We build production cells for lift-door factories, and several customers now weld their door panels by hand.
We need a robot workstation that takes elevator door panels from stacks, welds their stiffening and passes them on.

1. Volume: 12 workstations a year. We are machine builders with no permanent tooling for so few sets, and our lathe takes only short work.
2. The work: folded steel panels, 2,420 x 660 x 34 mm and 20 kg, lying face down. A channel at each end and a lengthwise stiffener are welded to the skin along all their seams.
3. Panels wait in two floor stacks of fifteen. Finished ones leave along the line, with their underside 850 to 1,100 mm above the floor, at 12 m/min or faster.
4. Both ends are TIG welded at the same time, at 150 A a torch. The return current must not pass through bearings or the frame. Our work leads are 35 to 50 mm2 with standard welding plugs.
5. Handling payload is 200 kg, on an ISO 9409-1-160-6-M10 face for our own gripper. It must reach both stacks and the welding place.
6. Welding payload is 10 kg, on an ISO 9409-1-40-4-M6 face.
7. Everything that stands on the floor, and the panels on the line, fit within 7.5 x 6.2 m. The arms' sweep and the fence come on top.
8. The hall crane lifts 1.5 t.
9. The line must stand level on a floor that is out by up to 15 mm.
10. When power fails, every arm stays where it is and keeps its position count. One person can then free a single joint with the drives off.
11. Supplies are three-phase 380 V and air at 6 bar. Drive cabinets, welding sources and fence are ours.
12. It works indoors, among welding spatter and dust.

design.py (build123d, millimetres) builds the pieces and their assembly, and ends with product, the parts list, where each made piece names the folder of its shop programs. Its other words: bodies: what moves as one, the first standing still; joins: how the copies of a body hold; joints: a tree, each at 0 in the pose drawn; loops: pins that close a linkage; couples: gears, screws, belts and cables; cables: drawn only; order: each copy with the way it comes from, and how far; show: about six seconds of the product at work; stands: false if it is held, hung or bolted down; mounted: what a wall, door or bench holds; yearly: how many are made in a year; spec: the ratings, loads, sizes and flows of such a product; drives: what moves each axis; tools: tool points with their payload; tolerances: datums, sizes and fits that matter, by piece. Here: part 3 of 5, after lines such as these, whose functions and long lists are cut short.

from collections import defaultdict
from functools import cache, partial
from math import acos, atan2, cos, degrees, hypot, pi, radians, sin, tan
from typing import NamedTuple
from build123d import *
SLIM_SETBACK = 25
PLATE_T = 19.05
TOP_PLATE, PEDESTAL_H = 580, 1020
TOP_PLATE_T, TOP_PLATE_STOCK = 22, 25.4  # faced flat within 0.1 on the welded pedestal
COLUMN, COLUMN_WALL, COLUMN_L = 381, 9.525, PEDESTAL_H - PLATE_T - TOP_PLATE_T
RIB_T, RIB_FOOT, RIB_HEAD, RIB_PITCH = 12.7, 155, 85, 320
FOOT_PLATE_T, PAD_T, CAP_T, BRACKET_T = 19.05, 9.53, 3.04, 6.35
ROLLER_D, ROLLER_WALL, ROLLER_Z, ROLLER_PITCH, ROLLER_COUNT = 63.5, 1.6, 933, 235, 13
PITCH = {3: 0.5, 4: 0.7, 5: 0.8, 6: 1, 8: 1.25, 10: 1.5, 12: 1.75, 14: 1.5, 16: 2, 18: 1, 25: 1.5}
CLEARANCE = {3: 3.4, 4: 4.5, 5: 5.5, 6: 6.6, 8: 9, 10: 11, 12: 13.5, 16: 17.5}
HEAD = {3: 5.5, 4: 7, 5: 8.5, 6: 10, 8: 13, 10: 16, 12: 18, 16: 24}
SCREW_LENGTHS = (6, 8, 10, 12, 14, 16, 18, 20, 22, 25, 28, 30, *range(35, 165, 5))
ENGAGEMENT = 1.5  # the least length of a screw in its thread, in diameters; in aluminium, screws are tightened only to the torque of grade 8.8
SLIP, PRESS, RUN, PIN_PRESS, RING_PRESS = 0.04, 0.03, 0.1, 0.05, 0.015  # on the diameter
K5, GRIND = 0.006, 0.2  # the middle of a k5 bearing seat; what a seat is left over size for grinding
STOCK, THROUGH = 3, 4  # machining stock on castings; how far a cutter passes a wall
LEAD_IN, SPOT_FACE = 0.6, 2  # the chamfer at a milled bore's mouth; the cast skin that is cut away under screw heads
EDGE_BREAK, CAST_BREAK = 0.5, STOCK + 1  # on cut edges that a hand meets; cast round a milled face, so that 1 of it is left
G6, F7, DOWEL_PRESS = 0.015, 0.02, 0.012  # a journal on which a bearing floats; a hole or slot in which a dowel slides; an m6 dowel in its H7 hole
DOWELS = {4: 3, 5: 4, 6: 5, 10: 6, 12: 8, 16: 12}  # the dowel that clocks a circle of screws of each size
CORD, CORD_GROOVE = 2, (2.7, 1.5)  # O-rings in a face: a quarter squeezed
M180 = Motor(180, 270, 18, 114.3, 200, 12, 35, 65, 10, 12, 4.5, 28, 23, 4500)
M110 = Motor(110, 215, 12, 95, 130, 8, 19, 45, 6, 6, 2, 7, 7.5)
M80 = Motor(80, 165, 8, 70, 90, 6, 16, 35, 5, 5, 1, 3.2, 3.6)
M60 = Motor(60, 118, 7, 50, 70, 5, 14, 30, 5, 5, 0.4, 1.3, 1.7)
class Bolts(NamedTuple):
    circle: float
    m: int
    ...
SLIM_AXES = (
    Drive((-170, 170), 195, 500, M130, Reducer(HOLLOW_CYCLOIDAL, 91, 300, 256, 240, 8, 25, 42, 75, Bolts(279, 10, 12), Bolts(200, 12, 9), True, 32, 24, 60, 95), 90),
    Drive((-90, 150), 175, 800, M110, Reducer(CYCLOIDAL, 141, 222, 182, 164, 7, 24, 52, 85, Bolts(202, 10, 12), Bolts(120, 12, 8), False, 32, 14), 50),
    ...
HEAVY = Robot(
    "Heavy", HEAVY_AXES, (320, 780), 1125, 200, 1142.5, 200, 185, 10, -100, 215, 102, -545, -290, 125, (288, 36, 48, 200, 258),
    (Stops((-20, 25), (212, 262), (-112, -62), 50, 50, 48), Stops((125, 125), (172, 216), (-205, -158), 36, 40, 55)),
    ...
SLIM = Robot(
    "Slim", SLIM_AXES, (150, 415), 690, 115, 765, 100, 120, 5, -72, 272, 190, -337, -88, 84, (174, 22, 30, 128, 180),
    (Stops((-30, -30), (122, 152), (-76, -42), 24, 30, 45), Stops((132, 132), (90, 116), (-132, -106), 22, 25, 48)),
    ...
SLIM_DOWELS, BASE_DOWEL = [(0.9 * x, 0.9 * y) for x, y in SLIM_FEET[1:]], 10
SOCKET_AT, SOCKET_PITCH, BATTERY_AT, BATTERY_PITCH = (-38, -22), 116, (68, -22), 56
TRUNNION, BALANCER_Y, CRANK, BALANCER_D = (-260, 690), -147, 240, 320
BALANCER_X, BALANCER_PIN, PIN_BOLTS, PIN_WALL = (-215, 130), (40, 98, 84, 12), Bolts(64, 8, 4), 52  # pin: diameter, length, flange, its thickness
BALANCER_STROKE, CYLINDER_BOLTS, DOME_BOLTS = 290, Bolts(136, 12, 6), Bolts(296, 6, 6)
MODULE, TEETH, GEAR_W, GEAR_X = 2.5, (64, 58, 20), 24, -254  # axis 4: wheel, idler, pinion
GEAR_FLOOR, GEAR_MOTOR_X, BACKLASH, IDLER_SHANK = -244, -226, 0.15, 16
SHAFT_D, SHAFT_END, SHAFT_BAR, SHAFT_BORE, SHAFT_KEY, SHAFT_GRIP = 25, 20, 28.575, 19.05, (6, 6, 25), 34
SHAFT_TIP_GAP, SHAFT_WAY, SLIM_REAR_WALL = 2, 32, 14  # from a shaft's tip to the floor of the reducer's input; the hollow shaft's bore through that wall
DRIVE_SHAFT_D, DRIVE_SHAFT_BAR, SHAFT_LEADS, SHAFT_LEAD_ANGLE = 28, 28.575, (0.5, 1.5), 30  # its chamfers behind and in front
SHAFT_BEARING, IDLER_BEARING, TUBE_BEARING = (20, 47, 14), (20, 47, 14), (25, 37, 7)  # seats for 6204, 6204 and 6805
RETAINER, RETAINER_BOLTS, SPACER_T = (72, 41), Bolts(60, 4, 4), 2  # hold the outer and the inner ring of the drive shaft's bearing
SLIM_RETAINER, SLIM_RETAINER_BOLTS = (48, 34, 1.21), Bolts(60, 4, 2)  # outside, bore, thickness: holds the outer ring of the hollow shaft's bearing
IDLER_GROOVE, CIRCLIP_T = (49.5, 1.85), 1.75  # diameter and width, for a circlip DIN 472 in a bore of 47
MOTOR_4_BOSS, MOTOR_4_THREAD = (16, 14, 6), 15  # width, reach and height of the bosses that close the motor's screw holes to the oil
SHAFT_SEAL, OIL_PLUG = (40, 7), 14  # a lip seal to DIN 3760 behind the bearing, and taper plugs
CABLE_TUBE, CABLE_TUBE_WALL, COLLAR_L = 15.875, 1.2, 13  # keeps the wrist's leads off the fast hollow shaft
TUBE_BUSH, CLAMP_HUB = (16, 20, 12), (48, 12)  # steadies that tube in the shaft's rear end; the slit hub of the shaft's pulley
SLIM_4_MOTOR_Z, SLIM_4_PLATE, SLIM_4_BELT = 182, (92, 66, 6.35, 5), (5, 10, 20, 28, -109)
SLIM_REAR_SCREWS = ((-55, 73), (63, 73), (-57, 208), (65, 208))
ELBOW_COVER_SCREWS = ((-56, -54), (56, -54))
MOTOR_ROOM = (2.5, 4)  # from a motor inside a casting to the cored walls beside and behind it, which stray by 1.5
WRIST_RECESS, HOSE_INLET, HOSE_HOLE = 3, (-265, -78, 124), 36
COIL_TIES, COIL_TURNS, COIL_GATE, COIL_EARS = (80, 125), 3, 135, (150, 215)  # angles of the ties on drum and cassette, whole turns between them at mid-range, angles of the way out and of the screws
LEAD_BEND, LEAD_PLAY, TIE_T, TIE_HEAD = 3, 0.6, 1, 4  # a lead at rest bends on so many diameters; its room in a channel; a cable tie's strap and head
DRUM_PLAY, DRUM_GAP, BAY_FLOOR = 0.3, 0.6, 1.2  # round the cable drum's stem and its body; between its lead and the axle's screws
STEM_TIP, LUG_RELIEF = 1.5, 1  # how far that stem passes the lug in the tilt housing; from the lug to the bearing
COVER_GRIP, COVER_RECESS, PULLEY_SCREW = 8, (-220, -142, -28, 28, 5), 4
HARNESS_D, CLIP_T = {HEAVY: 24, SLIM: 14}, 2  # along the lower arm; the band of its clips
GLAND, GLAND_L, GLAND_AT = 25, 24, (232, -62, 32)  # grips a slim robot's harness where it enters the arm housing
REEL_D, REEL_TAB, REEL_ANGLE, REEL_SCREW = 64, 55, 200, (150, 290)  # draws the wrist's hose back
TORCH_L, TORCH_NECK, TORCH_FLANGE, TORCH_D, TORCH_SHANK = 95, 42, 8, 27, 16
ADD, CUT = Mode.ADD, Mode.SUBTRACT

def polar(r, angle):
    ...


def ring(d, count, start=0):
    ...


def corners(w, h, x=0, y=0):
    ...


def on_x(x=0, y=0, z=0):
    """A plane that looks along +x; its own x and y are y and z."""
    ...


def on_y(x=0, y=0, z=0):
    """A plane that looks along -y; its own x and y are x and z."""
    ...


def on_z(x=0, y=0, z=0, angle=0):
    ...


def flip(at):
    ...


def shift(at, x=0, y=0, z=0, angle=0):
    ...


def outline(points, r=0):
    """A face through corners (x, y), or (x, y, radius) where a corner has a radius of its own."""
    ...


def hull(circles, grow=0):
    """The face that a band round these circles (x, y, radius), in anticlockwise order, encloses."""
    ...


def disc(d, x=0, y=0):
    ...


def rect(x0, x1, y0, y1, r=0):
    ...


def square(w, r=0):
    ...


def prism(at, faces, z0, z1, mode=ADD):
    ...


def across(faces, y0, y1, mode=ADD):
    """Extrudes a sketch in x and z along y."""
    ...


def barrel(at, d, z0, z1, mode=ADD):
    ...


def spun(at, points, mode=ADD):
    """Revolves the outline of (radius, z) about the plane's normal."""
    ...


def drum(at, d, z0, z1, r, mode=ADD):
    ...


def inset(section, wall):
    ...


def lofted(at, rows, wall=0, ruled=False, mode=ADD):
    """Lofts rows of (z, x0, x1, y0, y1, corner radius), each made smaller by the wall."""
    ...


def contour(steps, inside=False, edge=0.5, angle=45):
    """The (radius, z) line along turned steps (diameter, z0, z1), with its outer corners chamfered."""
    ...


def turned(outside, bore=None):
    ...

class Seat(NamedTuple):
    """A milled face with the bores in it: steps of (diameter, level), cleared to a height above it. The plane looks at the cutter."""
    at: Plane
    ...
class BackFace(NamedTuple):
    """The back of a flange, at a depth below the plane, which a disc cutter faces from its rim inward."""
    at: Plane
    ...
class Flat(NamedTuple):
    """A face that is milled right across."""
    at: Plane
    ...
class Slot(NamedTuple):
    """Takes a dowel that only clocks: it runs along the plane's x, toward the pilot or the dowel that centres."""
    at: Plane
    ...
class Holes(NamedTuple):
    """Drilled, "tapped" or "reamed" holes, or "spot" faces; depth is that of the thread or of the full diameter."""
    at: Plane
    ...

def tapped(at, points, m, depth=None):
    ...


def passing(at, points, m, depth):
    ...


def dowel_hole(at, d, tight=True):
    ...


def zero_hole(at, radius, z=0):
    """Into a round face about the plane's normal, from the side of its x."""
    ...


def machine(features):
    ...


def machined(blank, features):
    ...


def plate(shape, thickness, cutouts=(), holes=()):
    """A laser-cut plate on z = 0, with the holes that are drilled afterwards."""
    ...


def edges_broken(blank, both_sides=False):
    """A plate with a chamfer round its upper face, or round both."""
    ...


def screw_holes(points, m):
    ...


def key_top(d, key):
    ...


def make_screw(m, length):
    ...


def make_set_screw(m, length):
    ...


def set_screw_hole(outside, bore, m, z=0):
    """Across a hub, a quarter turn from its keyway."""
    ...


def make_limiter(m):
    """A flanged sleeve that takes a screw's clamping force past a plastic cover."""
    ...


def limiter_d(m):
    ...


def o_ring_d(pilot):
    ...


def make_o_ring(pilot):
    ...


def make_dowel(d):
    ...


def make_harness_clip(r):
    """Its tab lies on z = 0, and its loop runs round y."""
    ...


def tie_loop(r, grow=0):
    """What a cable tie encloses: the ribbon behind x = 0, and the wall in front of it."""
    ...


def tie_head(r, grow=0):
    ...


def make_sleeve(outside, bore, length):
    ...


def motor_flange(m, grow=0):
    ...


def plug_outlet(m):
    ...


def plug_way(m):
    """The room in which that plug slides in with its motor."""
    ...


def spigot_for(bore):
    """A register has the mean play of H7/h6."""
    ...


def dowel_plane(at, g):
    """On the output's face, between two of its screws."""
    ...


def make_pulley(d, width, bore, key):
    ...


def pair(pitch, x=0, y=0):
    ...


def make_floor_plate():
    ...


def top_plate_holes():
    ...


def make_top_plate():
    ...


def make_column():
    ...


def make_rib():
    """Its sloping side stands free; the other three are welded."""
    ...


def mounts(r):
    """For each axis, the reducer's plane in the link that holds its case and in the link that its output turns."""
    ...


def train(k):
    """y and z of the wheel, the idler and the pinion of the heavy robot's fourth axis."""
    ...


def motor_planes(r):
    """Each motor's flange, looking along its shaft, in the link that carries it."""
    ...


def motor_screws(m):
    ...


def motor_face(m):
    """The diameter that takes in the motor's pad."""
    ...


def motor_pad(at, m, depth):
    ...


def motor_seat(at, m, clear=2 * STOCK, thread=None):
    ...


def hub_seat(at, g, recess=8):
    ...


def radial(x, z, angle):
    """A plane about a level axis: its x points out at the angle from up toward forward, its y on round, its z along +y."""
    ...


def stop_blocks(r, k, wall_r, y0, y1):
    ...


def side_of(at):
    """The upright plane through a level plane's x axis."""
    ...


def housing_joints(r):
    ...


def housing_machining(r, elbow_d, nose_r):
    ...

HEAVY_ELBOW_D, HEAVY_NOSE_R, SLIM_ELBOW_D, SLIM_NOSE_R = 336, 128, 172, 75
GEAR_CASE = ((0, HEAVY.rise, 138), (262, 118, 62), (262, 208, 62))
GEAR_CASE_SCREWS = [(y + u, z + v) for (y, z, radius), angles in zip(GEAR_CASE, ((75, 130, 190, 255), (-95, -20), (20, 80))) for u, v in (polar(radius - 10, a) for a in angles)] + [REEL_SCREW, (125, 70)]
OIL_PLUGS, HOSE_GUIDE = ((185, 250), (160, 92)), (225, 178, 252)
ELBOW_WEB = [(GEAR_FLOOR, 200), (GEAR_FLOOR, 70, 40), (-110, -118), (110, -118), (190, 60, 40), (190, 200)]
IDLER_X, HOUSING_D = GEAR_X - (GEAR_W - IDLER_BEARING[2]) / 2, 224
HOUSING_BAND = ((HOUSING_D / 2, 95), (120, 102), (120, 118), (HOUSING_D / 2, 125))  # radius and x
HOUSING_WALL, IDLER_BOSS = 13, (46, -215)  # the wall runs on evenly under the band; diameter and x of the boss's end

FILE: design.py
@cache
def heavy_housing_casting():
    r, scoop = HEAVY, motor_face(M180) + 20
    middle, pad_y = on_x(z=r.rise), motor_planes(r)[2].origin.Y
    with BuildPart() as room:
        drum(middle, HOUSING_D - 2 * HOUSING_WALL, -222, 170, 15)
        spun(middle, [(0, HOUSING_BAND[0][1]), *((radius - HOUSING_WALL, x + side * HOUSING_WALL / 3) for (radius, x), side in zip(HOUSING_BAND, (1, 1, -1, -1))), (0, HOUSING_BAND[-1][1])])
        across(disc(scoop + 2 * HOUSING_WALL), -200, 200, CUT)
    with BuildPart() as case:
        prism(on_x(), hull(GEAR_CASE), r.rear - STOCK, GEAR_FLOOR + 14)
        fillet(case.faces().sort_by(Axis.X)[-1].edges(), 10)
        chamfer(case.faces().sort_by(Axis.X)[0].edges(), CAST_BREAK)
    with BuildPart() as housing:
        spun(middle, [(0, GEAR_FLOOR), (HOUSING_D / 2, GEAR_FLOOR), *HOUSING_BAND, (HOUSING_D / 2, 150, 20), (HEAVY_NOSE_R, 178, 10),
                      (HEAVY_NOSE_R, r.nose + STOCK - CAST_BREAK), (HEAVY_NOSE_R - CAST_BREAK, r.nose + STOCK), (0, r.nose + STOCK)])
        drum(flip(mounts(r)[2][0]), HEAVY_ELBOW_D, -STOCK, 48, 6)
        across(outline(ELBOW_WEB), -96, -62)
        add(case.part)
        barrel(on_x(0, *train(1)), IDLER_BOSS[0], GEAR_FLOOR, IDLER_BOSS[1])
        prism(on_z(z=HOSE_GUIDE[2]), hull(((135, 75, 30), (*HOSE_GUIDE[:2], 34))), -9, 9)
        spun(on_z(*HOSE_GUIDE), [(0, -9), (26, -9), (16, 0, 10), (26, 9), (0, 9)], CUT)
        across(disc(scoop), pad_y - 7, 200, CUT)
        motor_pad(motor_planes(r)[2], M180, 12)
        motor_pad(motor_planes(r)[3], M110, 8)
        stop_blocks(r, 2, 150, -98, -60)
        add(room.part, mode=CUT)
        prism(on_x(), hull(GEAR_CASE, -20), r.rear - STOCK, GEAR_FLOOR, CUT)
        barrel(on_x(0, *train(1)), 28, IDLER_X - STOCK, GEAR_FLOOR + 1)
        width, reach, height = MOTOR_4_BOSS
        bosses = [hull(((*near, width / 2), (*far, width / 2))) for near, far in zip(motor_screws(M110), ring(M110.circle + 2 * reach, 4, 45))]
        prism(on_x(0, *train(2)), bosses, GEAR_FLOOR - height, GEAR_FLOOR + 1)
        barrel(motor_planes(r)[3], M110.pilot - 6, -STOCK, 20, CUT)
        barrel(middle, RETAINER[0] + 2, GEAR_FLOOR - STOCK, GEAR_FLOOR + 28)
        barrel(middle, SHAFT_SEAL[0] - 2 * STOCK, GEAR_FLOOR - STOCK, -200, CUT)
        housing_joints(r)
    return housing.part


def clip_plane():
    """On the sloping rear edge of the elbow's web, where the harness is clipped; its y runs across the arm."""
    low, high = (Vector(x, -79, z) for x, z in (ELBOW_WEB[2], ELBOW_WEB[1][:2]))
    down = (low - high).normalized()
    return Plane(high + down * 62, down, Vector(down.Z, 0, -down.X))


def reel_plane():
    """Under one of the gear cover's screws."""
    return shift(flip(on_x(HEAVY.rear - BRACKET_T, *REEL_SCREW)), angle=REEL_ANGLE)


def heavy_housing_machining():
    r = HEAVY
    rear, floor, idler = flip(on_x(r.rear)), flip(on_x(GEAR_FLOOR, 0, r.rise)), flip(on_x(IDLER_X, *train(1)))
    return [*housing_machining(r, HEAVY_ELBOW_D, HEAVY_NOSE_R), *motor_seat(motor_planes(r)[3], M110, 12, MOTOR_4_THREAD), Flat(rear, (-140, 326), (-340, -54)), tapped(rear, [(y, -z) for y, z in GEAR_CASE_SCREWS], 8),
            Seat(floor, ((RETAINER[0] + 6, 0), (SHAFT_BEARING[1] - RING_PRESS, -SHAFT_BEARING[2]), (SHAFT_SEAL[0], -SHAFT_BEARING[2] - SHAFT_SEAL[1] - 1))),
            tapped(floor, RETAINER_BOLTS.points, RETAINER_BOLTS.m), Seat(idler, ((32, 0),)), Holes(idler, [(0, 0)], IDLER_SHANK, 30, "reamed"),
            tapped(on_x(GEAR_FLOOR + 14), OIL_PLUGS, OIL_PLUG, 17), tapped(clip_plane(), [(0, 0)], 6)]


def make_heavy_housing():
    return machined(heavy_housing_casting(), heavy_housing_machining())


def gear_cover_blank():
    return plate(hull(GEAR_CASE), BRACKET_T, screw_holes(GEAR_CASE_SCREWS, 8))


def make_gear_cover():
    return edges_broken(gear_cover_blank(), both_sides=True)


FEEDER_PADS = ((-45, 195), (130, 185), (-50, 135), (128, 105))  # for a wire feeder or the torch hose's bracket
SLIM_BOX_WALL = 12  # thick enough to feed the rear wall as it freezes
SLIM_RIDGE = ((-72, -40, 4), (135, 48, 4))  # runs aslant over the housing's top
SLIM_BOX = ((SLIM.rear - STOCK, -68, 76, 60, 228, 20), (-60, -69, 78, 60, 232, 22), (70, -70, 80, 60, 238, 24), (170, -70, 80, 52, 212, 26))


def plate_screws(size):
    """The screws of a motor plate."""
    length, width, _, m = size
    return corners(length - 2.8 * m, width - 3.6 * m)


@cache
def slim_housing_casting():
    r = SLIM
    middle = on_x(z=r.rise)
    with BuildPart() as ridge:
        lofted(on_x(), SLIM_BOX, -2.5, True)
        prism(Plane.XY, hull(SLIM_RIDGE), 200, 250, Mode.INTERSECT)
    with BuildPart() as housing:
        lofted(on_x(), SLIM_BOX, ruled=True)
        add(ridge.part)
        prism(middle, rect(-76, 86, -78, 102, 40), 166, 188)
        prism(middle, [disc(26, y, z) for y, z in corners(122, 140, 5, 12)], 180, 196)
        spun(middle, [(0, 180), (SLIM_NOSE_R, 180), (SLIM_NOSE_R, 262, 5), (70, r.nose + STOCK), (0, r.nose + STOCK)])
        prism(on_y(), [disc(24, *p) for p in FEEDER_PADS], 60, 76)
        across(hull(((135, 30, 32), (232, 34, 30), (208, 60, 30), (140, 70, 30))), -62, 6)  # harness inlet
        lofted(on_x(), [(r.rear + SLIM_REAR_WALL, *SLIM_BOX[0][1:]), *SLIM_BOX[1:3], (160, -70, 80, 53, 214, 26)], SLIM_BOX_WALL, True, CUT)
        drum(middle, 104, 150, 245, 10, CUT)
        across(hull(((135, 30, 24), (232, 32, 20), (206, 62, 20), (135, 75, 20))), -54, -2, CUT)
        drum(flip(mounts(r)[2][0]), SLIM_ELBOW_D, -STOCK, 30, 4)
        motor_pad(motor_planes(r)[2], M80, 8)
        stop_blocks(r, 2, 78, -70, -50)
        prism(motor_planes(r)[3], square(M60.frame + 2 * MOTOR_ROOM[0], 4), -20, STOCK, CUT)
        prism(motor_planes(r)[3], plug_way(M60), -20, STOCK, CUT)
        prism(on_x(), disc(16, 54, 112), r.rear - STOCK, r.rear + 20, CUT)
        barrel(on_z(-58, 55), 16, 50, 80, CUT)
        housing_joints(r)
    return housing.part


SLIM_RETAINER_SEAT = shift(flip(on_x(SLIM.rear, 0, SLIM.rise)), angle=90)


def slim_housing_machining():
    r = SLIM
    rear, wall = flip(on_x(r.rear)), flip(mounts(r)[2][0].offset(-30))
    return [*housing_machining(r, SLIM_ELBOW_D, SLIM_NOSE_R), Flat(rear, (-70, 78), (-230, -58)), Seat(flip(on_x(r.rear, 0, r.rise)), ((TUBE_BEARING[1] - RING_PRESS, -TUBE_BEARING[2]),)),
            Seat(flip(on_x(r.rear + TUBE_BEARING[2], 0, r.rise)), ((SHAFT_WAY, TUBE_BEARING[2] - SLIM_REAR_WALL - THROUGH),), lead_in=False),
            tapped(SLIM_RETAINER_SEAT, SLIM_RETAINER_BOLTS.points, SLIM_RETAINER_BOLTS.m),
            tapped(rear, [(y, -z) for y, z in SLIM_REAR_SCREWS], 4), tapped(motor_planes(r)[3], plate_screws(SLIM_4_PLATE), SLIM_4_PLATE[3], 16),
            tapped(wall, ELBOW_COVER_SCREWS, 5), tapped(on_y(0, -76), FEEDER_PADS, 6, 9), tapped(on_y(*GLAND_AT), [(0, 0)], GLAND, 12)]


def make_slim_housing():
    return machined(slim_housing_casting(), slim_housing_machining())


def hollow_cover(room, points, m):
    """Takes the room out of a printed cover, leaving bosses that are counterbored down to a short grip."""
    add(room.cut(*(Solid.make_cylinder(HEAD[m] / 2 + 2.8, 200, on_z(*p, -1)) for p in points)), mode=CUT)
    prism(Plane.XY, [disc(limiter_d(m) + 0.3, *p) for p in points], 0, COVER_GRIP, CUT)
    prism(Plane.XY, [disc(HEAD[m] + 2, *p) for p in points], COVER_GRIP, 200, CUT)


def make_slim_rear_cover():
    """Over the belt of axis 4; z = 0 is the housing's rear face."""
    _, y0, y1, z0, z1, r = SLIM_BOX[0]
    rows = [(0, y0, y1, -z1, -z0, r), (34, y0, y1, 3 - z1, -z0, r), (56, y0 + 26, y1 - 8, 62 - z1, -z0 - 14, 12)]
    with BuildPart() as room:
        lofted(Plane.XY, [*rows[:2], (53, y0 + 25, y1 - 8, 60 - z1, -z0 - 13, 13)], 2.5, True)
    with BuildPart() as cover:
        lofted(Plane.XY, rows, ruled=True)
        hollow_cover(room.part, [(y, -z) for y, z in SLIM_REAR_SCREWS], 4)
    return cover.part


def make_elbow_cover():
    """Over motor 3; z = 0 is the inner face of the elbow's wall."""
    def section(w, top, low, cut, z):
        return outline([(-w, top), (-w, low + cut), (cut - w, low), (w - cut, low), (w, low + cut), (w, top)], 5).moved(Pos(0, 0, z))

    with BuildPart() as cover:
        loft([section(84, 56, -62, 48, 0), section(84, 56, -62, 48, 150), section(58, 48, -48, 20, 178)], ruled=True)
        prism(Plane.XY, [hull(((x, y, 9), (0.72 * x, 0.6 * y, 14))) for x, y in ELBOW_COVER_SCREWS], 0, COVER_GRIP)
        loft([section(81, 53, -59, 47, 0), section(81, 53, -59, 47, 149), section(57, 46, -46, 19, 175)], ruled=True, mode=CUT)
        prism(Plane.XY, [disc(limiter_d(5) + 0.3, *p) for p in ELBOW_COVER_SCREWS], 0, COVER_GRIP, CUT)
        barrel(on_y(58, 0, 97), 16, -60, -40, CUT)
    return cover.part


# ================================================================ Axis 4: gears and shafts
def involute_gear(teeth):
    """The outline of a spur gear with a tooth on +x."""
    pitch = MODULE * teeth / 2
    base, tip, root = pitch * cos(radians(20)), pitch + MODULE, pitch - 1.25 * MODULE

    def half(radius):
        a = acos(min(base / radius, 1))
        return degrees((pi * MODULE / 2 - BACKLASH) / 2 / pitch + tan(radians(20)) - radians(20) - tan(a) + a)

    edges = []
    for k in range(teeth):
        middle = 360 * k / teeth
        rising, falling = ([polar(radius, middle + side * half(radius)) for radius in (root, pitch - 0.1 * MODULE, tip)] for side in (-1, 1))
        edges += [Edge.make_three_point_arc(*rising), Edge.make_line(rising[2], falling[2]), Edge.make_three_point_arc(*falling[::-1]),
                  Edge.make_line(falling[0], polar(root, middle + 360 / teeth - half(root)))]
    return Face(Wire(edges))


def gear_steps(k):
    """Outside and bore of a gear blank; z = 0 is the face toward the motor."""
    rim = (MODULE * (TEETH[k] + 2), 0, GEAR_W)
    inset, hub = (GEAR_W - IDLER_BEARING[2]) / 2, GEAR_X - GEAR_FLOOR + SPACER_T
    return (([(RETAINER[1] - 3, hub, 0), rim], [(SHAFT_END, hub, GEAR_W)]),
            ([rim], [(IDLER_BEARING[1] - 6, 0, inset), (IDLER_BEARING[1] - RING_PRESS, inset, GEAR_W)]),
            ([(40, -18, 0), rim], [(M110.shaft + SLIP / 2, -18, GEAR_W)]))[k]


GEAR_KEYS, PINION_SCREW = (SHAFT_KEY[0], 0, M110.key), set_screw_hole(40, M110.shaft, 6, -9)
CIRCLIP_Z = (GEAR_W + IDLER_BEARING[2]) / 2
GEAR_GROOVES = (None, (IDLER_GROOVE[0], CIRCLIP_Z, CIRCLIP_Z + IDLER_GROOVE[1]), None)


def make_gear(k):
    outside, bore = gear_steps(k)
    with BuildPart() as gear:
        turned(outside, bore)
        prism(Plane.XY, disc(outside[-1][0] + 10) - involute_gear(TEETH[k]), 0, GEAR_W, CUT)
        if GEAR_KEYS[k]:
            prism(Plane.XY, rect(0, key_top(round(bore[0][0]), GEAR_KEYS[k]) + 0.2, -GEAR_KEYS[k] / 2, GEAR_KEYS[k] / 2), *bore[0][1:], CUT)
        if GEAR_GROOVES[k]:
            barrel(Plane.XY, *GEAR_GROOVES[k], CUT)
        machine([PINION_SCREW] * (k == 2))
    return gear.part


def idler_pin_steps(stock=0):
    bore, _, width = IDLER_BEARING
    return [(IDLER_SHANK + PIN_PRESS + stock, -24, 0), (bore + K5 + stock, 0, width), (26, width, width + 4)]


def make_idler_pin():
    with BuildPart() as pin:
        turned(idler_pin_steps())
    return pin.part


def shaft_ends(r):
    """x of the ends of the shaft of axis 4."""
    floor = r.nose + SHAFT_GRIP - r.axes[3].gear.spigot - 12
    return GEAR_X - GEAR_W + 0.5 if r is HEAVY else SLIM_4_BELT[4] - 8, floor - SHAFT_TIP_GAP


def key_places():
    x0, x1 = shaft_ends(HEAVY)
    return x0 + 16, x1 - 16


KEY_FLOOR, KEYWAY = key_top(SHAFT_END, SHAFT_KEY[0]) - SHAFT_KEY[1], (SHAFT_KEY[0] - 0.02, SHAFT_KEY[2])  # P9
SHAFT_THREAD = tapped(flip(on_z(z=shaft_ends(HEAVY)[0])), [(0, 0)], 6)


def drive_shaft_steps():
    """The end screw clamps wheel, spacer and bearing against the shoulder, which sets the shaft's place; the front end floats in the reducer's input."""
    (z0, z1), end, shoulder = shaft_ends(HEAVY), SHAFT_END - SLIP / 2, GEAR_FLOOR + SHAFT_BEARING[2]
    return [(end, z0, GEAR_FLOOR), (SHAFT_BEARING[0] + K5, GEAR_FLOOR, shoulder), (DRIVE_SHAFT_D, shoulder, z1 - SHAFT_GRIP), (end, z1 - SHAFT_GRIP, z1)]


def drive_shaft_contour():
    """The front key passes through the seal without touching, and the lip rides up the cone behind it."""
    rear, front = (contour(drive_shaft_steps(), edge=lead, angle=SHAFT_LEAD_ANGLE) for lead in SHAFT_LEADS)
    return [(r, z) for r, z in rear if z < 0] + [(r, z) for r, z in front if z > 0]


def make_bearing_retainer():
    return plate(disc(RETAINER[0]), CAP_T, [disc(RETAINER[1]), *screw_holes(RETAINER_BOLTS.points, RETAINER_BOLTS.m)])


def make_slim_bearing_retainer():
    (d, bore, t), bolts = SLIM_RETAINER, SLIM_RETAINER_BOLTS
    edge = hull([circle for p in bolts.points for circle in ((*p, HEAD[bolts.m]), (0, 0, d / 2))])
    return plate(edge, t, [disc(bore), *screw_holes(bolts.points, bolts.m)])


def make_drive_shaft():
    width, length = KEYWAY
    with BuildPart() as shaft:
        spun(Plane.XY, [(0, shaft_ends(HEAVY)[0]), *drive_shaft_contour(), (0, shaft_ends(HEAVY)[1])])
        across([hull(((0, z - (length - width) / 2, width / 2), (0, z + (length - width) / 2, width / 2))) for z in key_places()], KEY_FLOOR, SHAFT_D, CUT)
        machine([SHAFT_THREAD])
    return shaft.part


def hollow_shaft_steps():
    """The pulley's hub shuts spacer and bearing in against the rear shoulder, and the wave generator is pressed up to the front one."""
    z0, z1 = shaft_ends(SLIM)
    rear, front = SLIM.rear + TUBE_BEARING[2], z1 + SHAFT_TIP_GAP - SHAFT_GRIP
    return [(SHAFT_D + K5, z0, rear), (SHAFT_BAR, rear, front), (SHAFT_D + K5, front, z1)]


HOLLOW_SHAFT = contour(hollow_shaft_steps(), edge=0.3, angle=15)
BUSH_SEAT = Holes(flip(on_z(z=shaft_ends(SLIM)[0])), [(0, 0)], TUBE_BUSH[1], TUBE_BUSH[2] + 1, "reamed")


def make_hollow_shaft():
    with BuildPart() as shaft:
        spun(Plane.XY, HOLLOW_SHAFT + [(SHAFT_BORE / 2, z) for z in shaft_ends(SLIM)[::-1]])
        machine([BUSH_SEAT])
    return shaft.part


def collar_x():
    """Where the cable tube's collar has its shoulder, on the output of the slim robot's fourth reducer."""
    return SLIM.nose + SLIM_AXES[3].gear.length


def make_cable_tube():
    return make_sleeve(CABLE_TUBE, CABLE_TUBE - 2 * CABLE_TUBE_WALL, collar_x() - shaft_ends(SLIM)[0] + 1)


COLLAR_STEPS = [(28, -2, 0), (SLIM_AXES[3].gear.hollow + PIN_PRESS, 0, COLLAR_L)], [(16, -2, COLLAR_L)]


def make_tube_collar():
    return turned_piece(COLLAR_STEPS)


def motor_plate_holes(m, size):
    return [tapped(on_z(z=size[2]), motor_screws(m), m.screw, size[2] + 3)]


def make_motor_plate(m, size, slots_along_x):
    """Its slots set the belt's tension."""
    length, width, t, screw = size
    dx, dy = (1.5, 0) if slots_along_x else (0, 1.5)
    slots = [hull(((x - dx, y - dy, CLEARANCE[screw] / 2), (x + dx, y + dy, CLEARANCE[screw] / 2))) for x, y in plate_screws(size)]
    return plate(rect(-length / 2, length / 2, -width / 2, width / 2, 7), t, slots + [disc(m.pilot + 0.3)], motor_plate_holes(m, size))


# ================================================================ Forearms and wrists
FEED_RIBS = (62, 34, 4)  # inside the heavy forearm, from its hub to its flange: radius of their crests, width, count


def forearm_ends(r):
    return r.nose + r.axes[3].gear.length - 8, r.forearm - r.wrist.back


@cache
def forearm_casting(r):
    g, w = r.axes[3].gear, r.wrist
    x0, x1 = forearm_ends(r)
    root, tube, wall, flange = g.hub / 2 + 6, w.bolts.circle / 2 - HEAD[w.bolts.m] / 2 - 3, 0.06 * w.neck, 2.2 * w.bolts.m
    deep, bore = x0 + 8 + 3 * g.out.m, max(0.13 * g.hub, 16)
    with BuildPart() as forearm:
        spun(on_x(), [(0, x0 - STOCK), (root, x0 - STOCK), (root, deep, 12), (tube + 3, deep + 0.3 * root, 25), (tube, x1 - flange - SPOT_FACE, 1.5), (w.neck / 2, x1 - flange - SPOT_FACE), (w.neck / 2, x1 + STOCK), (0, x1 + STOCK)])
        if r is SLIM:
            for side in (-1, 1):
                across(hull(((deep + 45, 0, 11), (x1 - 45, 0, 11))), *sorted((side * (tube - 2), side * 70)), CUT)
        spun(on_x(), [(0, x0 - STOCK), (bore, x0 - STOCK), (bore, deep), (tube - wall, deep + 0.2 * root, 8), (tube - wall, x1 - 2 * flange, 8),
                      (w.spigot / 2 - 8, x1 - flange), (w.spigot / 2 - 8, x1 + STOCK), (0, x1 + STOCK)], CUT)
        if r is HEAVY:
            crest, width, count = FEED_RIBS
            prism(on_x(), [rect(crest, tube - wall / 2, -width / 2, width / 2, 4).moved(Rot(0, 0, 360 * k / count)) for k in range(count)], deep, x1 - flange / 2)
    return forearm.part


def forearm_machining(r):
    g, w = r.axes[3].gear, r.wrist
    x0, x1 = forearm_ends(r)
    return [Seat(flip(on_x(x0)), ((g.hub + 14, 0),)), *hub_seat(mounts(r)[3][1], g), Seat(on_x(x1), ((w.neck + 2, 0), (w.spigot, -6))), passing(on_x(x1), w.bolts.points, w.bolts.m, 2.2 * w.bolts.m),
            BackFace(on_x(x1), w.neck, w.bolts.circle - HEAD[w.bolts.m] - 2, 2.2 * w.bolts.m), dowel_hole(on_x(x1, w.bolts.circle / 2), DOWELS[w.bolts.m]), zero_hole(shift(on_x(x0), angle=90), g.hub / 2 + 6, 16)]


def make_forearm(r):
    return machined(forearm_casting(r), forearm_machining(r))


def fork_sides(r):
    return on_y(0, r.wrist.sides[0]), flip(on_y(0, r.wrist.sides[1]))


@cache
def fork_casting(r):
    w, m = r.wrist, r.axes[4].motor
    (y0, y1), wall, neck = w.sides, 0.045 * w.neck + 2, w.neck / 2
    start, full = -w.back + 2 * w.bolts.m + 8, w.side[1][0] - 0.2 * w.side[1][2]
    high = min(neck, w.height + 6) - 3
    root, middle = (3 - neck, neck - 3, -high, high, 0.8 * w.height), (y0 + 4, y1 - 4, -w.height, w.height, 0.3 * w.height)
    inside = (y0 + 4, y1 - 2.6 * w.plate[3] - 2 + wall, *middle[2:])
    with BuildPart() as fork:
        spun(on_x(), [(0, -w.back - 4 - STOCK), (w.spigot / 2 + STOCK, -w.back - 4 - STOCK), (w.spigot / 2 + STOCK, -w.back - STOCK), (neck, -w.back - STOCK), (neck, start, 3), (0, start)])
        lofted(on_x(), [(start - 4, *root), (full, *middle)], ruled=True)
        prism(on_x(), rect(*middle), full, -0.7 * w.crotch)
        across(hull(w.side), y0 - STOCK, -w.gap)
        across(hull(w.side), w.gap, y1 + STOCK)
        across(disc(2 * w.crotch), -w.gap, w.gap, CUT)
        if r is HEAVY:
            across(rect(-196, -108, -80, 80, 16), w.gap + 16, y1 + STOCK, CUT)
            barrel(on_z(*HOSE_INLET[:2]), 56, 0, HOSE_INLET[2])
            barrel(on_z(*HOSE_INLET[:2]), HOSE_HOLE, 0, HOSE_INLET[2], CUT)
        lofted(on_x(), [(start + 4, *root), (full + 2, *inside)], wall, True, CUT)
        prism(on_x(), inset(inside, wall), full + 2, -w.crotch - wall, CUT)
        barrel(on_x(), w.spigot - 0.15 * w.neck, -w.back - 10, w.motor_x - 0.5 * m.frame, CUT)
        prism(motor_planes(r)[4], square(m.frame + 2 * MOTOR_ROOM[0], 4), -m.length - MOTOR_ROOM[1], STOCK, CUT)
        across(hull(((w.motor_x - 0.55 * m.frame, 0, 0.2 * m.frame), (w.motor_x + 0.3 * m.frame, 0, 0.2 * m.frame))), y0 - STOCK, y0 + 2 * wall + 4, CUT)
    return fork.part


def fork_machining(r):
    w, g = r.wrist, r.axes[4].gear
    left, right = fork_sides(r)
    rear, case = flip(on_x(-w.back)), flip(mounts(r)[4][0].offset(g.flange))
    well = w.sides[1] - case.origin.Y
    front, (end, _, radius) = w.side[0][2] + 2, w.side[1]
    features = [Seat(rear, ((w.neck + 2, 0),), 4 + STOCK + 1, (spigot_for(w.spigot), 4)), Seat(rear.offset(4), ((w.spigot + 8, 0),)), tapped(rear, w.bolts.points, w.bolts.m, 2 * w.bolts.m + 2),
                Slot(shift(rear, w.bolts.circle / 2), DOWELS[w.bolts.m]), zero_hole(radial(0, 0, 0), w.side[0][2] + 0.5, (w.sides[0] - w.gap) / 2)]
    for side in (left, right):
        features += [Flat(side, (end - radius - 2, front), (-front, front)), tapped(side, w.cover_screws, w.cover_m)]
    features += [Seat(right, ((g.d + 6, -well),) * bool(well) + ((g.pilot, w.gap - w.sides[1] - THROUGH),)), tapped(case, g.case.points, g.case.m),
                 tapped(motor_planes(r)[4], plate_screws(w.plate), w.plate[3]), Seat(left, ((w.axle[2], w.sides[0] + w.gap - THROUGH),)), tapped(left, w.axle_bolts.points, w.axle_bolts.m),
                 tapped(left, cassette_screws(r), w.cover_m)]
    return features


def make_fork(r):
    return machined(fork_casting(r), fork_machining(r))


def cover_wall(r):
    return 2 + 0.005 * r.wrist.neck

def make_side_cover(r, k):
    """Over the harness (0) or the belt (1) of axis 5."""
    w, depth = r.wrist, r.wrist.covers[k]
    wall, edge, front = cover_wall(r), 0.07 * w.side[0][2], w.side[0][2]
    with BuildPart() as room:
        loft([hull(w.side, grow - wall).moved(Pos(0, 0, z)) for z, grow in ((0, 0), (depth - 1.5 * edge - 1, 0), (depth - wall, 1 - edge))], ruled=True)
    with BuildPart() as cover:
        loft([hull(w.side, grow).moved(Pos(0, 0, z)) for z, grow in ((0, 0), (depth - 1.5 * edge, 0), (depth, -edge))], ruled=True)
        spun(Plane.XY, [(0, depth - 1), (0.68 * front, depth - 1), (0.68 * front, depth), (0.6 * front, depth + 3), (0.5 * front, depth + 3), (0.47 * front, depth + 1), (0, depth + 1)])
        prism(Plane.XY, rect(w.side[1][0], -1.05 * front, -0.4 * front, 0.4 * front, 0.15 * front), depth - 1, depth + 2)
        if r is HEAVY and k == 1:
            prism(Plane.XY, rect(*COVER_RECESS), depth, depth + 2, CUT)
        hollow_cover(room.part, w.cover_screws, w.cover_m)
    return cover.part


def tilt_mouth(r):
    return on_x(r.wrist.mount - r.axes[5].wall + 4)


def lug_back(r):
    """y at which the lug behind the tilt housing's bearing ends, flush with the plug's way."""
    return -round(plug_way(r.axes[5].motor).bounding_box().max.X, 1)


@cache
def tilt_housing_casting(r):
    w, g, m = r.wrist, r.axes[4].gear, r.axes[5].motor
    mouth, floor = tilt_mouth(r).origin.X + STOCK, w.mount - r.axes[5].wall - m.length - 3
    with BuildPart() as housing:
        spun(on_x(), [(0, -w.tail), (w.barrel / 2, -w.tail, 0.12 * w.barrel), (w.barrel / 2, mouth), (0, mouth)])
        across(disc(g.hub + 10), -w.half - STOCK, w.half + STOCK)
        prism(Plane.XY, rect(-0.82 * w.tail, 0.3 * w.tail, -0.17 * w.barrel, 0.17 * w.barrel, 0.08 * w.barrel), 0, 0.54 * w.barrel)  # raised back
        prism(on_x(), motor_flange(m, 1.5), floor, mouth, CUT)
        prism(shift(on_x(), angle=180), plug_way(m), floor + 4, mouth, CUT)
        way = 0.8 * w.bearing[1]
        across((disc(way) & rect(-way, w.coil.flat + DRUM_PLAY - STOCK, -way, way)).face(), -w.half - STOCK, lug_back(r), CUT)  # leaves the lug that drives the cable drum
        across(disc(way), lug_back(r), 0, CUT)
    return housing.part


def tilt_housing_machining(r):
    w, fifth, sixth = r.wrist, r.axes[4].gear, r.axes[5].gear
    mouth, shoulder = tilt_mouth(r), on_y(0, w.bearing[2] - w.half)
    return [Seat(mouth, ((w.barrel + 2, 0), (sixth.d, -4))), tapped(mouth.offset(-4), sixth.case.points, sixth.case.m, 2 * sixth.case.m + 2),
            Seat(flip(on_y(0, w.half)), ((fifth.hub + 12, 0),)), *hub_seat(mounts(r)[4][1], fifth, WRIST_RECESS),
            Seat(on_y(0, -w.half), ((fifth.hub + 12, 0), (w.bearing[1] - RING_PRESS, -w.bearing[2]))), zero_hole(radial(0, 0, 0), 0.54 * w.barrel),
            Seat(shoulder, ((w.coil.relief, -LUG_RELIEF),), STOCK, lead_in=False), Slot(shift(shoulder, z=-LUG_RELIEF, angle=90), 2 * (w.coil.flat + DRUM_PLAY), w.coil.flat + DRUM_PLAY)]


def make_tilt_housing(r):
    return machined(tilt_housing_casting(r), tilt_housing_machining(r))


def turned_piece(steps, holes=()):
    with BuildPart() as piece:
        turned(*steps)
        machine(holes)
    return piece.part


def wrist_axle_steps(r, stock=0):
    """The reducer alone locates axis 5: the bearing floats on this journal, whose shoulder stands 1 back."""
    w = r.wrist
    flange, t, seat, bore = w.axle
    inner, d, width = w.bearing
    cheek, shoulder = -w.sides[0] - w.gap, -w.sides[0] - w.half
    return [(flange, -t, 0), (seat - SLIP, 0, cheek), (round(inner + 0.25 * (d - inner)), cheek, shoulder - 1), (inner - G6 + stock, shoulder - 1, shoulder + width)], [(bore, -t, shoulder + width)]


def wrist_axle_holes(r):
    w = r.wrist
    return [passing(flip(on_z(z=-w.axle[1])), w.axle_bolts.points, w.axle_bolts.m, w.axle[1])]


def make_wrist_axle(r):
    return turned_piece(wrist_axle_steps(r), wrist_axle_holes(r))


def coil_levels(r):
    """The middle of the ribbon, and the top of drum and cassette. The harness cover is their lid."""
    top = round(r.wrist.covers[0] - cover_wall(r) - DRUM_GAP, 1)
    return top - TIE_T - r.wrist.coil.ribbon[0] / 2, top


def coil_radii(r):
    """Of the ribbon's middle on the drum, and on the cassette's wall."""
    c = r.wrist.coil
    return (c.drum + c.ribbon[1]) / 2, (c.cassette - c.ribbon[1]) / 2


def drum_bay(r):
    """Where the lead's bend out of the stem ends; half the width of the bay there; radius and end angle of the curve from its side onto the rim."""
    c = r.wrist.coil
    bend, side, rim = LEAD_BEND * c.lead, c.lead / 2 + LEAD_PLAY, c.drum / 2
    curve = (rim ** 2 - bend ** 2 - side ** 2) / (2 * (rim + side))
    return bend, side, curve, degrees(atan2(side + curve, bend))


def plug_level(r):
    """At which the lead leaves the plug of motor 6."""
    return r.wrist.sides[0] + plug_outlet(r.axes[5].motor)[0]


def tie_planes(r):
    """On the drum and in the cassette; their x points from the ribbon into the wall."""
    c, middle = r.wrist.coil, coil_levels(r)[0]
    return on_z(*polar(c.drum / 2, COIL_TIES[0]), middle, COIL_TIES[0] + 180), on_z(*polar(c.cassette / 2, COIL_TIES[1]), middle, COIL_TIES[1])


def tie_seat(at, r):
    """A tunnel for a cable tie round a post of the wall, and a pocket for its head."""
    c = r.wrist.coil
    prism(seen(at.location, on_y()), (tie_loop(r, 2 * TIE_T) - tie_loop(r)).face(), -c.tie / 2 - DRUM_GAP, c.tie / 2 + DRUM_GAP, CUT)
    prism(at.offset(c.ribbon[0] / 2), tie_head(r, DRUM_GAP), -TIE_HEAD - DRUM_GAP, TIE_HEAD, CUT)
    prism(at.offset(c.ribbon[0] / 2), rect(-TIE_T, c.wall, -c.tie / 2 - DRUM_GAP, c.tie / 2 + DRUM_GAP), 0, TIE_HEAD, CUT)


def make_cable_drum(r):
    """A cup over the axle's screws. Its stem runs, greased, in the axle's bore, and carries the lead through it untwisted."""
    w, c = r.wrist, r.wrist.coil
    (_, flange, _, bore), (_, top), (bend, side, curve, mouth) = w.axle, coil_levels(r), drum_bay(r)
    stem, rim, skirt = bore / 2 - DRUM_PLAY, c.drum / 2, c.wall + DRUM_GAP
    hub, web = (w.axle_bolts.circle - HEAD[w.axle_bolts.m]) / 2 - 2 * DRUM_GAP, flange + RUN + w.axle_bolts.m + DRUM_GAP
    tip, shoulder = w.sides[0] - lug_back(r) - STEM_TIP, w.sides[0] + w.half - w.bearing[2]
    with BuildPart() as cup:
        spun(Plane.XY, [(0, tip), (stem - LEAD_IN, tip), (stem, tip + LEAD_IN), (stem, flange + RUN), (hub, flange + RUN), (hub, web), (rim - c.wall, web),
                        (rim - c.wall, skirt), (rim, skirt), (rim, top), (0, top)])
        across(outline([(c.flat - LEAD_IN, tip), (stem + 1, tip), (stem + 1, shoulder), (c.flat, shoulder, DRUM_GAP), (c.flat, tip + LEAD_IN)]), -stem, stem, CUT)
        with BuildLine(Plane.XZ) as channel:
            FilletPolyline((-2 * bend, plug_level(r)), (0, plug_level(r)), (0, c.level), (bend + 1, c.level), radius=bend)
        sweep(disc(c.lead + LEAD_PLAY).moved(on_x(-2 * bend, 0, plug_level(r)).location), channel.wire(), mode=CUT)
        prism(Plane.XY, rect(-stem - 1, -side / 2, -side, side), tip, shoulder, CUT)  # the notch by which the lead enters
        # the bay, in which it unrolls on its way onto the rim
        corner = bend + curve * tan(radians(45 + mouth / 2))
        prism(Plane.XY, outline([(bend - side, -side), (2 * rim, -side), polar(2 * rim, mouth), polar(rim, mouth), (corner, side, curve), (bend - side, side)]), web + BAY_FLOOR, top, CUT)
        tie_seat(tie_planes(r)[0], r)
    return cup.part


def cassette_screws(r):
    w = r.wrist
    return [polar(w.coil.cassette / 2 + w.coil.wall + HEAD[w.cover_m] + 2, angle) for angle in COIL_EARS]


def make_cable_cassette(r):
    """A shallow pot for the coil, centred on the axle's flange."""
    w, c = r.wrist, r.wrist.coil
    (_, top), ear, inside, outside = coil_levels(r), HEAD[w.cover_m], c.cassette / 2, c.cassette / 2 + c.wall
    pilot, rebate = w.axle[0] / 2 + DRUM_PLAY, c.drum / 2 + DRUM_GAP + DRUM_PLAY
    with BuildPart() as cassette:
        spun(Plane.XY, [(pilot, LEAD_IN), (pilot + LEAD_IN, 0), (outside, 0), (outside, top), (inside, top), (inside, c.floor), (rebate + LEAD_IN, c.floor), (rebate, c.floor - LEAD_IN), (rebate, c.wall), (pilot, c.wall)])
        spun(Plane.XY, [(rebate + c.wall, 0), (inside - c.wall, 0), (inside - c.wall, c.floor - c.wall), (rebate + c.wall, c.floor - c.wall)], CUT)
        for angle, (x, y) in zip(COIL_EARS, cassette_screws(r)):
            prism(on_z(angle=angle), rect(inside + c.wall / 2, hypot(x, y), -ear, ear), 0, COVER_GRIP)
            barrel(on_z(x, y), 2 * ear, 0, COVER_GRIP)
            barrel(on_z(x, y), limiter_d(w.cover_m) + 2 * DRUM_PLAY, 0, COVER_GRIP, CUT)
        prism(on_z(angle=COIL_GATE), rect(rebate, outside + 1, 0, inside / 2), c.floor, top, CUT)
        tie_seat(tie_planes(r)[1], r)
    return cassette.part


def motor_adapter_steps(r):
    a = r.axes[5]
    floor = a.wall - a.gear.spigot - 1
    return [(spigot_for(a.gear.d), 0, a.wall)], [(a.motor.pilot, 0, floor), (a.gear.pilot, floor, a.wall)]


def motor_adapter_holes(r):
    a, back = r.axes[5], flip(Plane.XY)
    return [tapped(back, motor_screws(a.motor), a.motor.screw, 15), passing(back, a.gear.case.points, a.gear.case.m, a.wall)]


def make_motor_adapter(r):
    return turned_piece(motor_adapter_steps(r), motor_adapter_holes(r))


# Tool flanges: ISO 9409-1-160-6-M10 and ISO 9409-1-40-4-M6. Diameter, pilot, its depth, screws, their first angle, pin
FLANGES = {HEAVY: (200, 100, 18, Bolts(160, 10, 6), 30, 10), SLIM: (50, 25, 6, Bolts(40, 6, 4), 22.5, 6)}


def flange_t(r):
    return r.hand - r.wrist.mount - r.axes[5].gear.length


def pin_angle(r):
    """The flange's pin hole; it points up when axis 6 is at zero."""
    _, _, _, bolts, first, _ = FLANGES[r]
    return first + 180 / bolts.count


def tool_screws(r):
    _, _, _, bolts, first, _ = FLANGES[r]
    return ring(bolts.circle, bolts.count, first)


def tool_flange_steps(r):
    d, pilot, depth, *_ = FLANGES[r]
    t, hub = flange_t(r), r.axes[5].gear.hub
    return [(d, -3, t)] if r is HEAVY else [(hub + 6, -3, t - 8), (d, t - 8, t)], [(hub, -3, 0), (pilot / 2.5, 0, t - depth), (pilot, t - depth, t)]


def tool_flange_holes(r):
    _, _, depth, bolts, _, pin = FLANGES[r]
    g, face, back = r.axes[5].gear, on_z(z=flange_t(r)), flip(Plane.XY)
    return [tapped(face, tool_screws(r), bolts.m, 1.8 * bolts.m), Holes(face, [polar(bolts.circle / 2, pin_angle(r))], pin, 1.2 * pin, "reamed"),
            tapped(back, g.out.points, g.out.m) if g.through else passing(back, g.out.points, g.out.m, flange_t(r) - depth), dowel_hole(flip(dowel_plane(on_z(z=-g.length), g)), DOWELS[g.out.m])]


def make_tool_flange(r):
    return turned_piece(tool_flange_steps(r), tool_flange_holes(r))


TORCH_HOLDER = [(FLANGES[SLIM][1] - SLIP, -4, 0), (FLANGES[SLIM][0] + 6, 0, TORCH_FLANGE), (TORCH_D, TORCH_FLANGE, TORCH_NECK)], [(TORCH_SHANK, -4, TORCH_NECK)]
TORCH_SCREWS = [set_screw_hole(TORCH_D, TORCH_SHANK, 5, z) for z in (22, 34)]


def torch_holder_holes():
    return [passing(on_z(z=TORCH_FLANGE), tool_screws(SLIM), 6, TORCH_FLANGE), *TORCH_SCREWS]


def make_torch_holder():
    return turned_piece(TORCH_HOLDER, torch_holder_holes())


# ================================================================ Balancer
EYE_BOSS, EYE_BOSS_D = on_z(-130, 0, BALANCER_D / 2 + 5), 44  # for a lifting eye


def balancer_sides():
    return on_y(0, -BALANCER_D / 2 - 12), flip(on_y(0, BALANCER_D / 2 + 12))


@cache
def balancer_housing_casting():
    (x0, x1), r = BALANCER_X, BALANCER_D / 2
    with BuildPart() as housing:
        spun(on_x(), [(0, x0 - STOCK), (r, x0 - STOCK), (r, x1 - 14), (r - 14, x1), (0, x1)])
        across(disc(96), -r - 12 - STOCK, r + 12 + STOCK)
        spun(on_x(), [(0, x0 - STOCK), (r - 24, x0 - STOCK), (r - 24, x0 + 22), (r - 9, x0 + 37), (r - 9, x1 - 20, 12), (0, x1 - 20)], CUT)
        for side in balancer_sides():
            barrel(side, 80, -58, -15)
        barrel(EYE_BOSS, EYE_BOSS_D, -39, 0)
    return housing.part


def balancer_housing_machining():
    x0, x1 = BALANCER_X
    rear = flip(on_x(x0))
    return [*(Seat(side, ((98, 0), (BALANCER_PIN[0] + 6, -47))) for side in balancer_sides()), Seat(rear, ((BALANCER_D + 2, 0),)), tapped(rear, DOME_BOLTS.points, DOME_BOLTS.m), Seat(on_x(x1), ((110, -20 - THROUGH),)),
            passing(on_x(x1), CYLINDER_BOLTS.points, CYLINDER_BOLTS.m, 20), tapped(EYE_BOSS, [(0, 0)], 16, 44)]


def make_balancer_housing():
    return machined(balancer_housing_casting(), balancer_housing_machining())


def make_balancer_dome():
    r = BALANCER_D / 2
    with BuildPart() as room:
        spun(Plane.XY, [(0, 0), (r - 5, 0), (r - 5, 80, 50), (0, 80)])
    with BuildPart() as dome:
        spun(Plane.XY, [(0, 0), (r, 0), (r, 85, 55), (0, 85)])
        hollow_cover(room.part, DOME_BOLTS.points, DOME_BOLTS.m)
    return dome.part


def balancer_pin_steps(stock=0):
    d, length, flange, t = BALANCER_PIN
    return [(flange, -t, 0), (d - SLIP + stock, 0, length)]


def balancer_pin_holes():
    return [passing(flip(on_z(z=-BALANCER_PIN[3])), PIN_BOLTS.points, PIN_BOLTS.m, BALANCER_PIN[3])]


def make_balancer_pin():
    return turned_piece([balancer_pin_steps()], balancer_pin_holes())


# ================================================================ Pieces, and where their copies go
WHITE, BLUE, ORANGE, STEEL, EARTH = "#e9e9ec paint", "#2a2ad2 paint", "#f5820f paint", "steel", "#9bbf2e plastic"
IRON, ALLOY, MILD = "ductile iron", "aluminium A356", "mild steel S235"
GROUND = "ground"

PIECES, MAKERS, PLACES, BODIES = {}, {}, defaultdict(list), defaultdict(list, {GROUND: []})
JOINS, JOINTS, COUPLES, LOOPS, DRIVES, TOOLS, CABLES, MOUNTED, ORDER = ([] for _ in range(9))


def threads_of(holes):
    threads = [{"male": False, "d": h.d, "pitch": PITCH[h.d], "from": rounded(h.at.from_local_coords((x, y, 0))), "to": rounded(h.at.from_local_coords((x, y, -h.depth)))}
               for h in holes for x, y in h.points]
    return {"threads": threads} if threads else {}


def made(name, material, finish, make, *sizes, holes=()):
    PIECES.setdefault(name, {"folder": name.lower().replace(" ", "_"), "material": material, "finish": finish, **threads_of(holes)})
    MAKERS.setdefault(name, partial(make, *sizes))
    return name


def bought(name, what, finish, make, *sizes, kg=None, holes=(), **more):
    PIECES.setdefault(name, {"bought": what, **({"finish": finish} if finish else {}), **({"grams": round(1000 * kg)} if kg else {}), **threads_of(holes), **more})
    MAKERS.setdefault(name, partial(make, *sizes))
    return name


def stud(m, z0, z1):
    return [{"male": True, "d": m, "pitch": PITCH[m], "from": [0, 0, z0], "to": [0, 0, z1]}]


def place(name, at, body=GROUND):
    """Adds a copy of a piece on a plane, and gives the copy's name."""
    PLACES[name].append(at.location)
    BODIES[body].append(copy := f"{name}-{len(PLACES[name])}")
    return copy


def copies(name):
    shape = MAKERS[name]()
    return [at * shape for at in PLACES[name]]


def join(how, piece, *others):
    JOINS.extend([piece, other, how] for other in others)


def rounded(vector):
    return [round(v, 5) + 0.0 for v in vector]


def seen(link, at):
    """A plane of a link, in the cell."""
    return Plane(link * at.location)


def hinge(name, on, at, span=None):
    JOINTS.append({"name": name, "type": "hinge", "on": on, "moves": name, "at": rounded(at.origin), "axis": rounded(at.z_dir), **({"range": span} if span else {})})
    return name


class Steps(list):
    """An order of assembly."""

    def put(self, items, way=None, travel=0):
        self.append({"put": items if isinstance(items, list) else [items], **({"from": rounded(way), "travel": travel} if way is not None else {})})
        return items

    def group(self, name, steps, way=None, travel=0):
        self.extend([{"group": name, "steps": steps}])
        self.put("@" + name, way, travel)

    def band(self, copy):
        """An endless belt isn't wound: it is slipped over its wheels before they are screwed fast."""
        self.append({"put": [copy], "in_place": "wound"})
        return copy

    def screws(self, at, points, m, grip, body=GROUND, thread=None, sideways=0, kind=""):
        """Cap screws 12.9, set with thread locker, whose heads bear on the plane; sideways: how far from outside they are first brought over their holes."""
        length = min(SCREW_LENGTHS, key=lambda v: abs(v - grip - thread)) if thread else min(v for v in SCREW_LENGTHS if v - grip >= ENGAGEMENT * m)
        name = bought(f"Screw M{m}x{length}{kind}", f"ISO4762 M{m}x{length}", None, make_screw, m, length)
        screws = [place(name, shift(at, x, y), body) for x, y in points]
        if not sideways:
            return self.put(screws, at.z_dir, length + 2)
        for screw, (x, y) in zip(screws, points):
            self.append({"put": [screw], "path": [rounded(at.z_dir * (length + 2)), rounded((at.x_dir * x + at.y_dir * y).normalized() * sideways)]})

    def cover_screws(self, at, points, m, body):
        """Screws, each in its limiter, through a plastic cover that lies on the plane."""
        limiter = bought(f"Limiter M{m}", f"flanged compression limiter for M{m}, {COVER_GRIP} long", "zinc steel", make_limiter, m, material="steel")
        self.put([place(limiter, shift(at, *p), body) for p in points], at.z_dir, COVER_GRIP + 2)
        self.screws(at.offset(COVER_GRIP + 1), points, m, COVER_GRIP + 1, body)

    def set_screw(self, at, hole, shaft, body, length):
        """Through a hub on the plane, down onto its shaft, with thread locker."""
        name = bought(f"Set screw M{hole.d}x{length}", f"ISO4026 M{hole.d}x{length}", None, make_set_screw, hole.d, length)
        top = seen(at.location, on_y(0, -shaft / 2 - length, hole.at.origin.Z))
        self.put(place(name, top, body), top.z_dir, -hole.at.origin.Y - shaft / 2 + 2)

    def dowel(self, at, d, piece, body):
        """Pressed half its length into the piece behind the plane."""
        name = bought(f"Dowel {d}", f"ISO2338 {d}x{2 * d}", None, make_dowel, d)
        join("press", self.put(place(name, at.offset(-d), body), at.z_dir, d + 2), piece)

    def o_ring(self, at, pilot, body, travel):
        """Round a pilot, in the groove behind the plane."""
        name = bought(f"O-ring {o_ring_d(pilot)}", f"ORING {o_ring_d(pilot)}x{CORD}", None, make_o_ring, pilot, material="rubber NBR")
        self.put(place(name, at.offset(-CORD_GROOVE[1] / 2), body), at.z_dir, travel)

    def plugs(self, link, ports, body):
        for port in ports:
            name, what = ("Oil plug", "taper plug DIN 906 M14 x 1.5") if port.d == OIL_PLUG else ("Grease plug", "socket plug M8 with sealing coat")
            bought(name, what, "zinc steel", make_set_screw, port.d, 10, material="steel", threads=stud(port.d, 0, -10))
            self.put([place(name, shift(seen(link, port.at), *p), body) for p in port.points], seen(link, port.at).z_dir, 12)

    def clip(self, at, r, body):
        name, d = "Harness clip" if r is HEAVY else "Slim harness clip", HARNESS_D[r]
        self.put(place(bought(name, f"rubber-lined P-clip DIN 3016 for {d} mm", "zinc steel", make_harness_clip, r, material="steel", kg=d / 800), at, body), at.z_dir, 20)
        self.screws(at.offset(CLIP_T), [(0, 0)], 6, CLIP_T, body)

    def pulley(self, name, what, at, body, d, width, shaft, key, travel):
        hole = set_screw_hole(d, shaft, PULLEY_SCREW)
        pulley = self.put(place(bought(name, what, "aluminium", make_pulley, d, width, shaft + SLIP / 2, key, holes=[hole], material="aluminium"), at, body), at.z_dir, travel)
        self.set_screw(at, hole, shaft, body, 6)
        return pulley


UP, AHEAD, ASIDE = Vector(0, 0, 1), Vector(1, 0, 0), Vector(0, 1, 0)


def cable(d, route, finish="black rubber"):
    """The route is (body, link, point in the link), and a point may end in its direction."""
    spots = [(link * Pos(*p[:3])).position for _, link, p in route]
    through = []
    for k, ((body, link, p), spot) in enumerate(zip(route, spots)):
        ways = [(b - a).normalized() / (b - a).length for a, b in zip(spots[max(k - 1, 0):k + 1], spots[max(k, 1):k + 2])]
        way = (link * Pos(*p[3:])).position - link.position if p[3:] else sum(ways, Vector())
        through.append([body, [round(v, 1) for v in spot], rounded(way.normalized())])
    CABLES.append({"d": d, "finish": finish, "through": through})


def fit_socket(steps, name, kind, make, at, thread):
    socket = bought(name, f"heavy-duty connector, keyed {kind} socket with power and signal inserts, 500 V 70 A", "grey paint", make, kg=0.25)
    steps.put(place(socket, at), at.z_dir, 25)
    steps.screws(at.offset(5), pair(SOCKET_PITCH), 4, 5, thread=thread, sideways=30)


def fit_earth(steps, at, body=GROUND):
    """The earth lead's own screw, on bare metal."""
    steps.put(place(bought("Earth tag", "ring terminal M5 on a toothed washer", "brass", make_sleeve, 10, 5.3, 2, material="copper"), at, body), at.z_dir, 10)
    steps.screws(at.offset(2), [(0, 0)], 5, 2, body, thread=6)


def build_pedestal(at, tag):
    steps, face = Steps(), COLUMN / 2
    floor = steps.put(place(made("Floor plate", MILD, ORANGE, make_floor_plate), at))
    column = steps.put(place(made("Column", MILD, ORANGE, make_column), at.offset(PLATE_T)), UP, 50)
    rib = made("Rib", MILD, ORANGE, make_rib)
    ribs = steps.put([place(rib, side_of(shift(shift(at, angle=a), face, y + RIB_T / 2, PLATE_T))) for a in (0, 90, 180, 270) for y in (-RIB_PITCH / 2, RIB_PITCH / 2)], UP, PEDESTAL_H)
    top = steps.put(place(made("Top plate", MILD, ORANGE, make_top_plate, holes=top_plate_holes()), at.offset(PEDESTAL_H - TOP_PLATE_T)), UP, 50)
    for x, y in SLIM_DOWELS:
        steps.dowel(shift(at, x - SLIM_SETBACK, y, PEDESTAL_H), BASE_DOWEL, top, GROUND)
    join("weld", column, floor, top, *ribs)
    join("weld", floor, *ribs)
    join("weld", top, *ribs)
    MOUNTED.append(floor)  # by eight floor anchors, which belong to the site
    ORDER.extend([{"group": tag, "steps": steps}, {"put": ["@" + tag], "from": list(UP), "travel": 50}])


def roller_x(c, k):
    return c.first_roller + k * ROLLER_PITCH
